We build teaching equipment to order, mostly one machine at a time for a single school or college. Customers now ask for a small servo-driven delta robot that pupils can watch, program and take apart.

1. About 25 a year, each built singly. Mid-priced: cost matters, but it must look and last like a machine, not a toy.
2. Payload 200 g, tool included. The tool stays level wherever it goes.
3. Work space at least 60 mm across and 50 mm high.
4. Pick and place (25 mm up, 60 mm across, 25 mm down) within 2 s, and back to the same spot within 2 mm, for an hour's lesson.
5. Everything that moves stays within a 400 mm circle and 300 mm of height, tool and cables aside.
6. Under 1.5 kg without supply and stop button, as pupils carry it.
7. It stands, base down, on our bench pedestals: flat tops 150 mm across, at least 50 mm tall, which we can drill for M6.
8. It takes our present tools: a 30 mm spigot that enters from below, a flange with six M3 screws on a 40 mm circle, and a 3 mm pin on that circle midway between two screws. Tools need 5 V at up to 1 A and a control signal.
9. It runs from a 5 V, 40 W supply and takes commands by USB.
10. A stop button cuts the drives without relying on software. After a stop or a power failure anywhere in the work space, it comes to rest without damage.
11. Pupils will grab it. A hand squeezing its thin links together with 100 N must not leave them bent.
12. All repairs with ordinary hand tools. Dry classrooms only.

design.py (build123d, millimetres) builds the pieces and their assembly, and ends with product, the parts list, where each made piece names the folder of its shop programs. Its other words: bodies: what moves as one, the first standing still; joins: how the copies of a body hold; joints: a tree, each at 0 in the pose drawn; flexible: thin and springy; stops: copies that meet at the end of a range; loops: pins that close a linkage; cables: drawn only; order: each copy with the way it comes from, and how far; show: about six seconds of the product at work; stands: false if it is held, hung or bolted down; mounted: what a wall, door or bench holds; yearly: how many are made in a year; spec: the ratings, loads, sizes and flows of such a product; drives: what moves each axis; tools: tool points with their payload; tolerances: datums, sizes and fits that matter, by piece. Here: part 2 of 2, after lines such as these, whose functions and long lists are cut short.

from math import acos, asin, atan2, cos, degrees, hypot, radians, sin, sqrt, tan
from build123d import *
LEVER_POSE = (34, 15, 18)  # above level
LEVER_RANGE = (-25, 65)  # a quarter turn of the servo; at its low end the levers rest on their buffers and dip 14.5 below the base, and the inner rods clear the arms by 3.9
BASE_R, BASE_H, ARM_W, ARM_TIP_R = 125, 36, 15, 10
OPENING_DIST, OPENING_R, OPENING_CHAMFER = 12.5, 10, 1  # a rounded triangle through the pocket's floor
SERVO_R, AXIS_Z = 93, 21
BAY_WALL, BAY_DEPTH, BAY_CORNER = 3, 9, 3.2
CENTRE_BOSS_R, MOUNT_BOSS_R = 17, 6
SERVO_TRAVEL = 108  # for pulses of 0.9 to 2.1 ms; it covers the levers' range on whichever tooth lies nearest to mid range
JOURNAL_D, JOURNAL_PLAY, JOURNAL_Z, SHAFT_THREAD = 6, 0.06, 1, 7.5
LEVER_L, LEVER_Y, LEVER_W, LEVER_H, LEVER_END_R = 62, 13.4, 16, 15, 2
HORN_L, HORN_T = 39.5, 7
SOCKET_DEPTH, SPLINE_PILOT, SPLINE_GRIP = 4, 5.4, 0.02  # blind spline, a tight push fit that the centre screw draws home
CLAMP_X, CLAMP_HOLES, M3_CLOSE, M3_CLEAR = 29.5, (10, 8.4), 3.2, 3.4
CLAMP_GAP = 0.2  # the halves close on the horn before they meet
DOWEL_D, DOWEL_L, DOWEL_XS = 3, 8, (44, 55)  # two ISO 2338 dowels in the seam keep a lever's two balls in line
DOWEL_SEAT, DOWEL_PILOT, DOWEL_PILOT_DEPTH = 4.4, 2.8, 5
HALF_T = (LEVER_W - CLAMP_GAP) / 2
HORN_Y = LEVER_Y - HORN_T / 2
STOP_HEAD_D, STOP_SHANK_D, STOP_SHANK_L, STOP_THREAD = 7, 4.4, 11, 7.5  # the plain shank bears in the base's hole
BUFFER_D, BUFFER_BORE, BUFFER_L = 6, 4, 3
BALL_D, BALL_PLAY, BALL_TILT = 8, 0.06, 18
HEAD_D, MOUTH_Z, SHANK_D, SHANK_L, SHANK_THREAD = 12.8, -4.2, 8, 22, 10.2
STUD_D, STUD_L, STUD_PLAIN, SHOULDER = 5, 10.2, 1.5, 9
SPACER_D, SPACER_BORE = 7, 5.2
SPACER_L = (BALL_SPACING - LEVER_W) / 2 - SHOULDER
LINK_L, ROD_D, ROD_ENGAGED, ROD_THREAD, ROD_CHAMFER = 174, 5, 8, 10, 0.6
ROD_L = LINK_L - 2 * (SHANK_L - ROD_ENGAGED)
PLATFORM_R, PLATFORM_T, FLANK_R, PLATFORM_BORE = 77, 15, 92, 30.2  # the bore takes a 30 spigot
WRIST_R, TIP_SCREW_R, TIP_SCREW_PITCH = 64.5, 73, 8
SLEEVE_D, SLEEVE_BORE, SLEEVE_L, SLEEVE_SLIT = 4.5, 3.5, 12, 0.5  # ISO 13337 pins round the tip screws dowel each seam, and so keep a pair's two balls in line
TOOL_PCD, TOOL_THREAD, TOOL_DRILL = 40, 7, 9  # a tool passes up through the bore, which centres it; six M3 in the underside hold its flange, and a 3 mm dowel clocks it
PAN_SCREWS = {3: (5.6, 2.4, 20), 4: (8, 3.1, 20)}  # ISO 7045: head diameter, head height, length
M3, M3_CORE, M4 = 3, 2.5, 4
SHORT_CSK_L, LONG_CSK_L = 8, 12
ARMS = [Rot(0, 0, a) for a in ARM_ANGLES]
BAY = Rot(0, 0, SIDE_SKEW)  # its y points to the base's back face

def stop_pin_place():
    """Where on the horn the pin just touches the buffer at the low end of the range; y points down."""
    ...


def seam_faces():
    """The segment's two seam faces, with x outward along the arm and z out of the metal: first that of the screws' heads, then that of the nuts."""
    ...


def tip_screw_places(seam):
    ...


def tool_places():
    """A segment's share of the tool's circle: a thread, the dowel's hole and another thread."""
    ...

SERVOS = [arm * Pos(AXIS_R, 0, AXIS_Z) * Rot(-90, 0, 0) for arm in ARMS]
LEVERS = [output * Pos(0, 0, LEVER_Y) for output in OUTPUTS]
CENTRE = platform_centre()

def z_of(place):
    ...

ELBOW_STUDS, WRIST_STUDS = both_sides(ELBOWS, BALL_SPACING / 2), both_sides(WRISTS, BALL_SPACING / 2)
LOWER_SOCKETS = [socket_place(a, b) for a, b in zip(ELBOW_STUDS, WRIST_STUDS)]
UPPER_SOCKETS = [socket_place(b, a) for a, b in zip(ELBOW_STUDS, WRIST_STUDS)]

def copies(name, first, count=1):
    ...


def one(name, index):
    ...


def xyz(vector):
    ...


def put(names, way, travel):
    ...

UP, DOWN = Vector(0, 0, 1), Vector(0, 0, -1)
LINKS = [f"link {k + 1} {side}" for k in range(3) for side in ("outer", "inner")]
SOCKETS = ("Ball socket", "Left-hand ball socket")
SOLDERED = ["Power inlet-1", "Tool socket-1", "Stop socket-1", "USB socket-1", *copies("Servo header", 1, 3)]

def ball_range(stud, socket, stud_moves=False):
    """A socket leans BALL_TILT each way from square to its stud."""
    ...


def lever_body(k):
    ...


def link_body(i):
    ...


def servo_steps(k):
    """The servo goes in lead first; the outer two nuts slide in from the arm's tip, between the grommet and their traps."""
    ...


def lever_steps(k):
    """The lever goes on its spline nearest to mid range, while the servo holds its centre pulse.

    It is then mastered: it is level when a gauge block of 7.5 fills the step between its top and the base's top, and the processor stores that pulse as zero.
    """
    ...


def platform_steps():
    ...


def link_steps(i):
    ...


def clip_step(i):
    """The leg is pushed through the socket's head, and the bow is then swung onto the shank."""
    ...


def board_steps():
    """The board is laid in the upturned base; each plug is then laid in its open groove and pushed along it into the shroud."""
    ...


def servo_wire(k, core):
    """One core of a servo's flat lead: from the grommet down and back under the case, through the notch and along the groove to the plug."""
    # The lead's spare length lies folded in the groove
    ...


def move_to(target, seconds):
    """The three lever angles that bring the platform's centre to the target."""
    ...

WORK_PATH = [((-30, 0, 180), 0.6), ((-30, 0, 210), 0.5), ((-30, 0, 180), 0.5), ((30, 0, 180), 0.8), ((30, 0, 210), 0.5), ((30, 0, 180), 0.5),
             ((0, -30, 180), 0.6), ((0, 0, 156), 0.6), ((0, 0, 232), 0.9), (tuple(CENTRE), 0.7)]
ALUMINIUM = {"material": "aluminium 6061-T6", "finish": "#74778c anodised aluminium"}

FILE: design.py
FASTENER, BRIGHT, PLASTIC = "#66687c steel", "#a6a9c0 steel", "#65677b plastic"
SOCKET_THREAD = {"male": False, "d": ROD_D, "pitch": 0.8, "from": [SHANK_L, 0, 0], "to": [SHANK_L - SHANK_THREAD, 0, 0]}
SERVO = f"standard digital hobby servo 40 x 20, 4.8 to 6 V, 0.92 N m, {SERVO_TRAVEL} deg travel or more, metal gears, ball bearings, potentiometer, 25T spline"

product = {
    "name": "Small servo-driven delta robot",
    "yearly": 25,
    "pieces": {
        "Base": {"folder": "base", **ALUMINIUM},
        "Horn": {"folder": "horn", **ALUMINIUM},
        "Lever half": {"folder": "lever_half", **ALUMINIUM},
        "Platform segment": {"folder": "platform_segment", **ALUMINIUM},
        "Rod": {"folder": "rod", "material": "steel C45", "finish": BRIGHT,  # cold-drawn to yield at 500 MPa or more, and zinc-plated; bears a hand's grip on a pair of rods
                "threads": [{"male": True, "d": ROD_D, "pitch": 0.8, "from": [0, 0, a], "to": [0, 0, b]}  # the upper one is left-hand
                            for a, b in ((0, ROD_THREAD), (ROD_L, ROD_L - ROD_THREAD))]},
        "Stud spacer": {"folder": "stud_spacer", "material": "stainless steel 303", "finish": BRIGHT},
        "Stop screw": {"folder": "stop_screw", "material": "stainless steel 303", "finish": BRIGHT,  # fitted with thread lock, like the servo's other screws
                       "threads": [{"male": True, "d": M4, "pitch": 0.7, "from": [0, 0, -PAN_SCREWS[M4][2]], "to": [0, 0, STOP_THREAD - PAN_SCREWS[M4][2]]}]},
        "Controller board": {"folder": "controller_board", "material": "FR4", "finish": "green plastic"},
        "Bay cover": {"folder": "bay_cover", "material": "PETG", "finish": PLASTIC},
        "Servo case": {"bought": SERVO, "material": "PA6-GF30", "finish": PLASTIC, "grams": 52.6},
        "Servo output": {"bought": SERVO, "material": "brass C360", "finish": "brass", "grams": 2.4,
                         "threads": [{"male": False, "d": 3, "pitch": 0.5, "from": [0, 0, HORN_Y + SOCKET_DEPTH], "to": [0, 0, HORN_Y + SOCKET_DEPTH - SHAFT_THREAD]}]},
        "Ball socket": {"bought": f"ball socket DIN 71805 B8 M5, {BALL_TILT} deg swing, free running, thread lock", "material": "steel C45", "finish": BRIGHT, "grams": 10,
                        "threads": [SOCKET_THREAD]},
        "Left-hand ball socket": {"bought": f"ball socket DIN 71805 B8 M5 LH, {BALL_TILT} deg swing, free running, thread lock", "material": "steel C45", "finish": BRIGHT, "grams": 10,
                                  "threads": [SOCKET_THREAD]},  # its thread is left-hand
        "Snap ring": {"bought": "wire snap ring for ball socket DIN 71805 B8", "material": "spring steel", "finish": "blackened steel", "grams": 0.1, "flexible": True},
        "Safety clip": {"bought": "safety clip DIN 71805 S8", "material": "spring steel", "finish": "blackened steel", "grams": 0.2, "flexible": True},
        "Ball stud": {"bought": "hardened ball stud DIN 71803 C8 M5, thread lock", "material": "steel C45", "finish": BRIGHT, "grams": 4.4,  # all twelve from one lot
                      "threads": [{"male": True, "d": 5, "pitch": 0.8, "from": [0, 0, -SHOULDER - STUD_PLAIN], "to": [0, 0, -SHOULDER - STUD_L]}]},
        "Lever dowel": {"bought": f"ISO2338 {DOWEL_D}x{DOWEL_L}", "finish": BRIGHT},
        "Stop pin": {"bought": f"grooved pin ISO 8741, {DOWEL_D} x {DOWEL_L}", "material": "mild steel S235", "finish": BRIGHT, "grams": 0.44},
        "Stop buffer": {"bought": f"polyurethane tube {BUFFER_D} x {BUFFER_BORE}, 95 Shore A, cut {BUFFER_L} long", "material": "TPU", "finish": "black rubber", "grams": 0.06},
        "Seam pin": {"bought": f"slotted spring pin ISO 13337, {SLEEVE_D} x {SLEEVE_L}", "material": "spring steel", "finish": "blackened steel", "grams": 0.55},
        # The screws' thread lock is of low strength, so that hand tools undo it
        "Servo screw": {"bought": f"ISO7045 M4x{PAN_SCREWS[4][2]}, thread lock", "finish": FASTENER},
        "Servo nut": {"bought": "ISO4032 M4", "finish": FASTENER},
        "Lever screw": {"bought": f"ISO7045 M3x{PAN_SCREWS[3][2]}, thread lock", "finish": FASTENER},
        "Lever nut": {"bought": "ISO4032 M3", "finish": FASTENER},
        "Platform screw": {"bought": f"ISO7045 M3x{PAN_SCREWS[3][2]}, thread lock", "finish": FASTENER},
        "Platform washer": {"bought": "small washer ISO 7092, 3.2 x 6 x 0.5", "material": "mild steel S235", "finish": FASTENER, "grams": 0.08},
        "Platform nut": {"bought": "ISO4032 M3", "finish": FASTENER},
        "Horn screw": {"bought": f"ISO10642 M3x{SHORT_CSK_L}, thread lock", "finish": "#74778c steel"},
        "Cover screw": {"bought": f"ISO10642 M3x{SHORT_CSK_L}, nylon patch", "finish": FASTENER},
        "Board screw": {"bought": f"ISO10642 M3x{LONG_CSK_L}, nylon patch", "finish": FASTENER},
        "Power inlet": {"bought": "XT30PW-M power connector 15 A", "material": "PA6", "finish": "yellow plastic", "grams": 1.5},
        "Tool socket": {"bought": "keyed side-entry socket JST S3B-PH-K, 3 pins, 2 A", "material": "PA6", "finish": "white plastic", "grams": 0.3},
        "Stop socket": {"bought": "keyed side-entry socket JST S4B-PH-K, 4 pins, 2 A", "material": "PA6", "finish": "white plastic", "grams": 0.4},
        "USB socket": {"bought": "USB Micro-B socket", "material": "stainless steel 304", "finish": "stainless steel", "grams": 0.3},
        "Servo header": {"bought": "shrouded, keyed right-angle pin header 1 x 3, 2.54 pitch, 3 A", "material": "PBT-GF30", "finish": "black plastic", "grams": 0.4},
        "Servo plug": {"bought": "servo lead plug, 3 pins, 2.54 pitch, 3 A", "material": "PBT-GF30", "finish": "black plastic", "grams": 0.5},
    },
    "bodies": {
        "base": ["Base-1"],
        **{f"lever {k + 1}": lever_body(k) for k in range(3)},
        **{name: link_body(i) for i, name in enumerate(LINKS)},
        "platform": [*copies("Platform segment", 1, 3), *copies("Platform screw", 1, 6), *copies("Platform washer", 1, 12), *copies("Platform nut", 1, 6),
                     *copies("Seam pin", 1, 6), *copies("Ball stud", 7, 6), *copies("Stud spacer", 7, 6)],
    },
    "joins": [
        *[[part, "Controller board-1", "solder"] for part in SOLDERED],
        *[[one("Lever dowel", i), one("Lever half", i // 2 * 2 + 1), "press"] for i in range(6)],
        *[[one("Stop pin", k), one("Horn", k), "press"] for k in range(3)],
        *[[one("Seam pin", i), one("Platform segment", (i // 2 - side) % 3), "press"] for i in range(6) for side in (0, 1)],
        *[[one("Safety clip", i), one(SOCKETS[i // 6], i % 6), "snap"] for i in range(12)],
        *[[one("Servo plug", k), one("Servo header", k), "press"] for k in range(3)],  # held by its contact springs, and pulled off by hand
        *[[one("Rod", i), one(name, i), "glue"] for i in range(6) for name in SOCKETS],  # thread lock; before it sets, each rod is turned on one jig to the link's length
    ],
    # Together the levers run through their whole range. Where they differ widely, the ball joints' tilt ends the travel first:
    # the controller keeps each rod within 15 of the 18 degrees, which leaves 98 of stroke on the centre line and a cylinder 63 across and 55 high.
    # Before it switches the servos off, it lowers the platform down the centre line until the levers rest on their buffers.
    "joints": [
        *[{"name": f"drive {k + 1}", "type": "hinge", "on": "base", "moves": f"lever {k + 1}", "at": xyz(LEVERS[k].position), "axis": xyz(-z_of(SERVOS[k])),
           "range": [end - LEVER_POSE[k] for end in LEVER_RANGE]} for k in range(3)],
        *[{"name": name.replace("link", "elbow"), "type": "ball", "on": f"lever {i // 2 + 1}", "moves": name, "at": xyz(ELBOW_STUDS[i].position),
           "axis": xyz(z_of(ELBOW_STUDS[i])), "range": ball_range(ELBOW_STUDS[i], LOWER_SOCKETS[i])} for i, name in enumerate(LINKS)],
        {"name": "wrist", "type": "ball", "on": LINKS[0], "moves": "platform", "at": xyz(WRIST_STUDS[0].position), "axis": xyz(z_of(WRIST_STUDS[0])),
         "range": ball_range(WRIST_STUDS[0], UPPER_SOCKETS[0], stud_moves=True)},
    ],
    "stops": [{"joint": f"drive {k + 1}", "at": LEVER_RANGE[0] - LEVER_POSE[k], "between": [one("Stop pin", k), one("Stop buffer", k)]} for k in range(3)],
    "loops": [{"type": "ball", "between": [LINKS[i], "platform"], "at": xyz(WRIST_STUDS[i].position), "axis": xyz(z_of(WRIST_STUDS[i]))} for i in range(1, 6)],
    "drives": [{"joint": f"drive {k + 1}", "by": [one("Servo case", k), one("Servo output", k)], "rated": 0.3, "peak": 0.92, "speed": 350, "brake": False} for k in range(3)],
    "tools": [{"on": "Platform segment-1", "at": xyz(CENTRE + UP * PLATFORM_T / 2), "payload_kg": 0.2}],
    # Supply: an outside 5 V 8 A unit (4.8 to 5.5 V) that shuts itself down on a short, on the power inlet J1; the 8 A fuse F1 is there for a stronger source.
    # Against a wrong supply of up to 24 V either way round, Q4 blocks a reversed one and Q5 opens at 6 V; the surge diode D1 and all else lie behind them.
    # Stop button: a latching 40 mm mushroom button with two gold break contacts, in its own box beside the supply and outside the levers' sweep.
    # Its four-core lead plugs into the stop socket J6. Each contact carries the gate drive of one of the two switches Q1 and Q6, which lie in series:
    # pressing the button opens both without the processor, and a pulled lead or a broken or grounded core cuts the rail too.
    # Both units stand apart from the robot, so their cables end at the base's sockets
    # Servo rail, 5 V, 7.3 A with all three stalled and the tool on. Before each start U1 closes Q1 and Q6 singly, and refuses to run if the rail then rises.
    # Brake: Q3 loads the dead rail with 1 ohm behind the 1.25 A fuse F5, so that the back-driven motors slow the platform's sinking onto the buffers.
    # The motors themselves drive its gate, so it works without a supply, and Q11 holds it off whenever Q1 passes the supply, even if Q1 has failed short.
    # Servos 1, 2, 3, 0.7 A lasting and 2.1 A at stall, with bridge and potentiometer inside: each has a 2.5 A fuse (F2, F3, F4) ahead of its 3 A plug,
    # and a shunt that U1 reads through U4, U5, U6; U1 cuts the rail at once over 3 A, and after 2 s over 1.2 A (a jam).
    # Pulses of 0.9 to 2.1 ms go from U1 by J2, J3, J4 through the leads below (three cores each: ground, supply, pulse).
    # Tool output, 5 V 1 A from the servo rail, on the tool socket J7: ground, supply (fuse F6, switch Q9, diode D4) for a valve or magnet, and a pulse for a gripper's servo.
    # Logic rail, 3.3 V, 30 mA: from Q5 through D2 and the regulator U2, so that it lives on after a stop. Commands come by USB on J5.
    "cables": [servo_wire(k, core) for k in range(3) for core in (-1, 0, 1)],
    "order": [
        {"put": ["Base-1"]},
        *[step for k in range(3) for step in servo_steps(k)],
        *board_steps(),
        *[step for k in range(3) for step in lever_steps(k)],
        *platform_steps(),
        *link_steps(0),
        put(["@platform"], -z_of(UPPER_SOCKETS[0]), 15),
        *[step for i in range(1, 6) for step in link_steps(i)],
        *[clip_step(i) for i in range(12)],
    ],
    "show": [move_to(target, seconds) for target, seconds in WORK_PATH],
    "tolerances": {
        "Base": {"general": "ISO 2768-mK", "datums": [[0, CENTRE_BOSS_R - 1, 0], *[xyz((BAY * Rot(0, 0, a) * Pos(0, OPENING_DIST, BAY_DEPTH / 2)).position) for a in (0, 120)]],
                 "features": [{"at": xyz((arm * Pos(SERVO_R, 0, BASE_H - 2)).position), "place": 0.1} for arm in ARMS]},
        "Lever half": {"general": "ISO 2768-mK", "features": [{"at": [LEVER_L, 0, HALF_T - 1], "position": 0.1}, {"at": [HORN_L, 0, 1], "place": 0.05},
                                                              {"at": [CLAMP_X, 0, (HORN_T - CLAMP_GAP) / 2], "place": 0.05},
                                                              *[{"at": [x, 0, DOWEL_SEAT / 2], "size": "H7", "position": 0.02} for x in DOWEL_XS]]},
        "Stud spacer": {"general": "ISO 2768-mK", "datums": [[SPACER_D / 2 - 0.4, 0, 0]], "features": [{"at": [SPACER_D / 2 - 0.4, 0, SPACER_L], "place": 0.03}]},
        "Horn": {"general": "ISO 2768-mK", "datums": [[CLAMP_X, 0, 0]],
                 "features": [{"at": [CLAMP_X, 0, HORN_T], "place": 0.05}, {"at": xyz(stop_pin_place().position + UP), "size": "H7", "position": 0.1}]},
        "Platform segment": {"general": "ISO 2768-mK",
                             "datums": [[0, TOOL_PCD / 2, PLATFORM_T], *[xyz(seam.from_local_coords((PLATFORM_BORE / 2 + 2, 0))) for seam in seam_faces()]],
                             "features": [*[{"at": xyz((at * Pos(0, 0, -2)).position), "size": "H7", "position": 0.02} for seam in seam_faces() for at in tip_screw_places(seam)],
                                          *[{"at": xyz(seam.from_local_coords((WRIST_R, 0, -2))), "position": 0.05} for seam in seam_faces()],
                                          {"at": xyz(tool_places()[1].position + UP), "size": "H7", "position": 0.1},
                                          {"at": [0, PLATFORM_BORE / 2, PLATFORM_T / 2], "size": "H9", "position": 0.05}]},
    },
    "stands": False,
    "mounted": ["Base-1"],
    "spec": {"grams": 1290, "volts": 5, "watts": 40, "mates": [["Platform segment-1", f"PCD {TOOL_PCD}"]]},
}
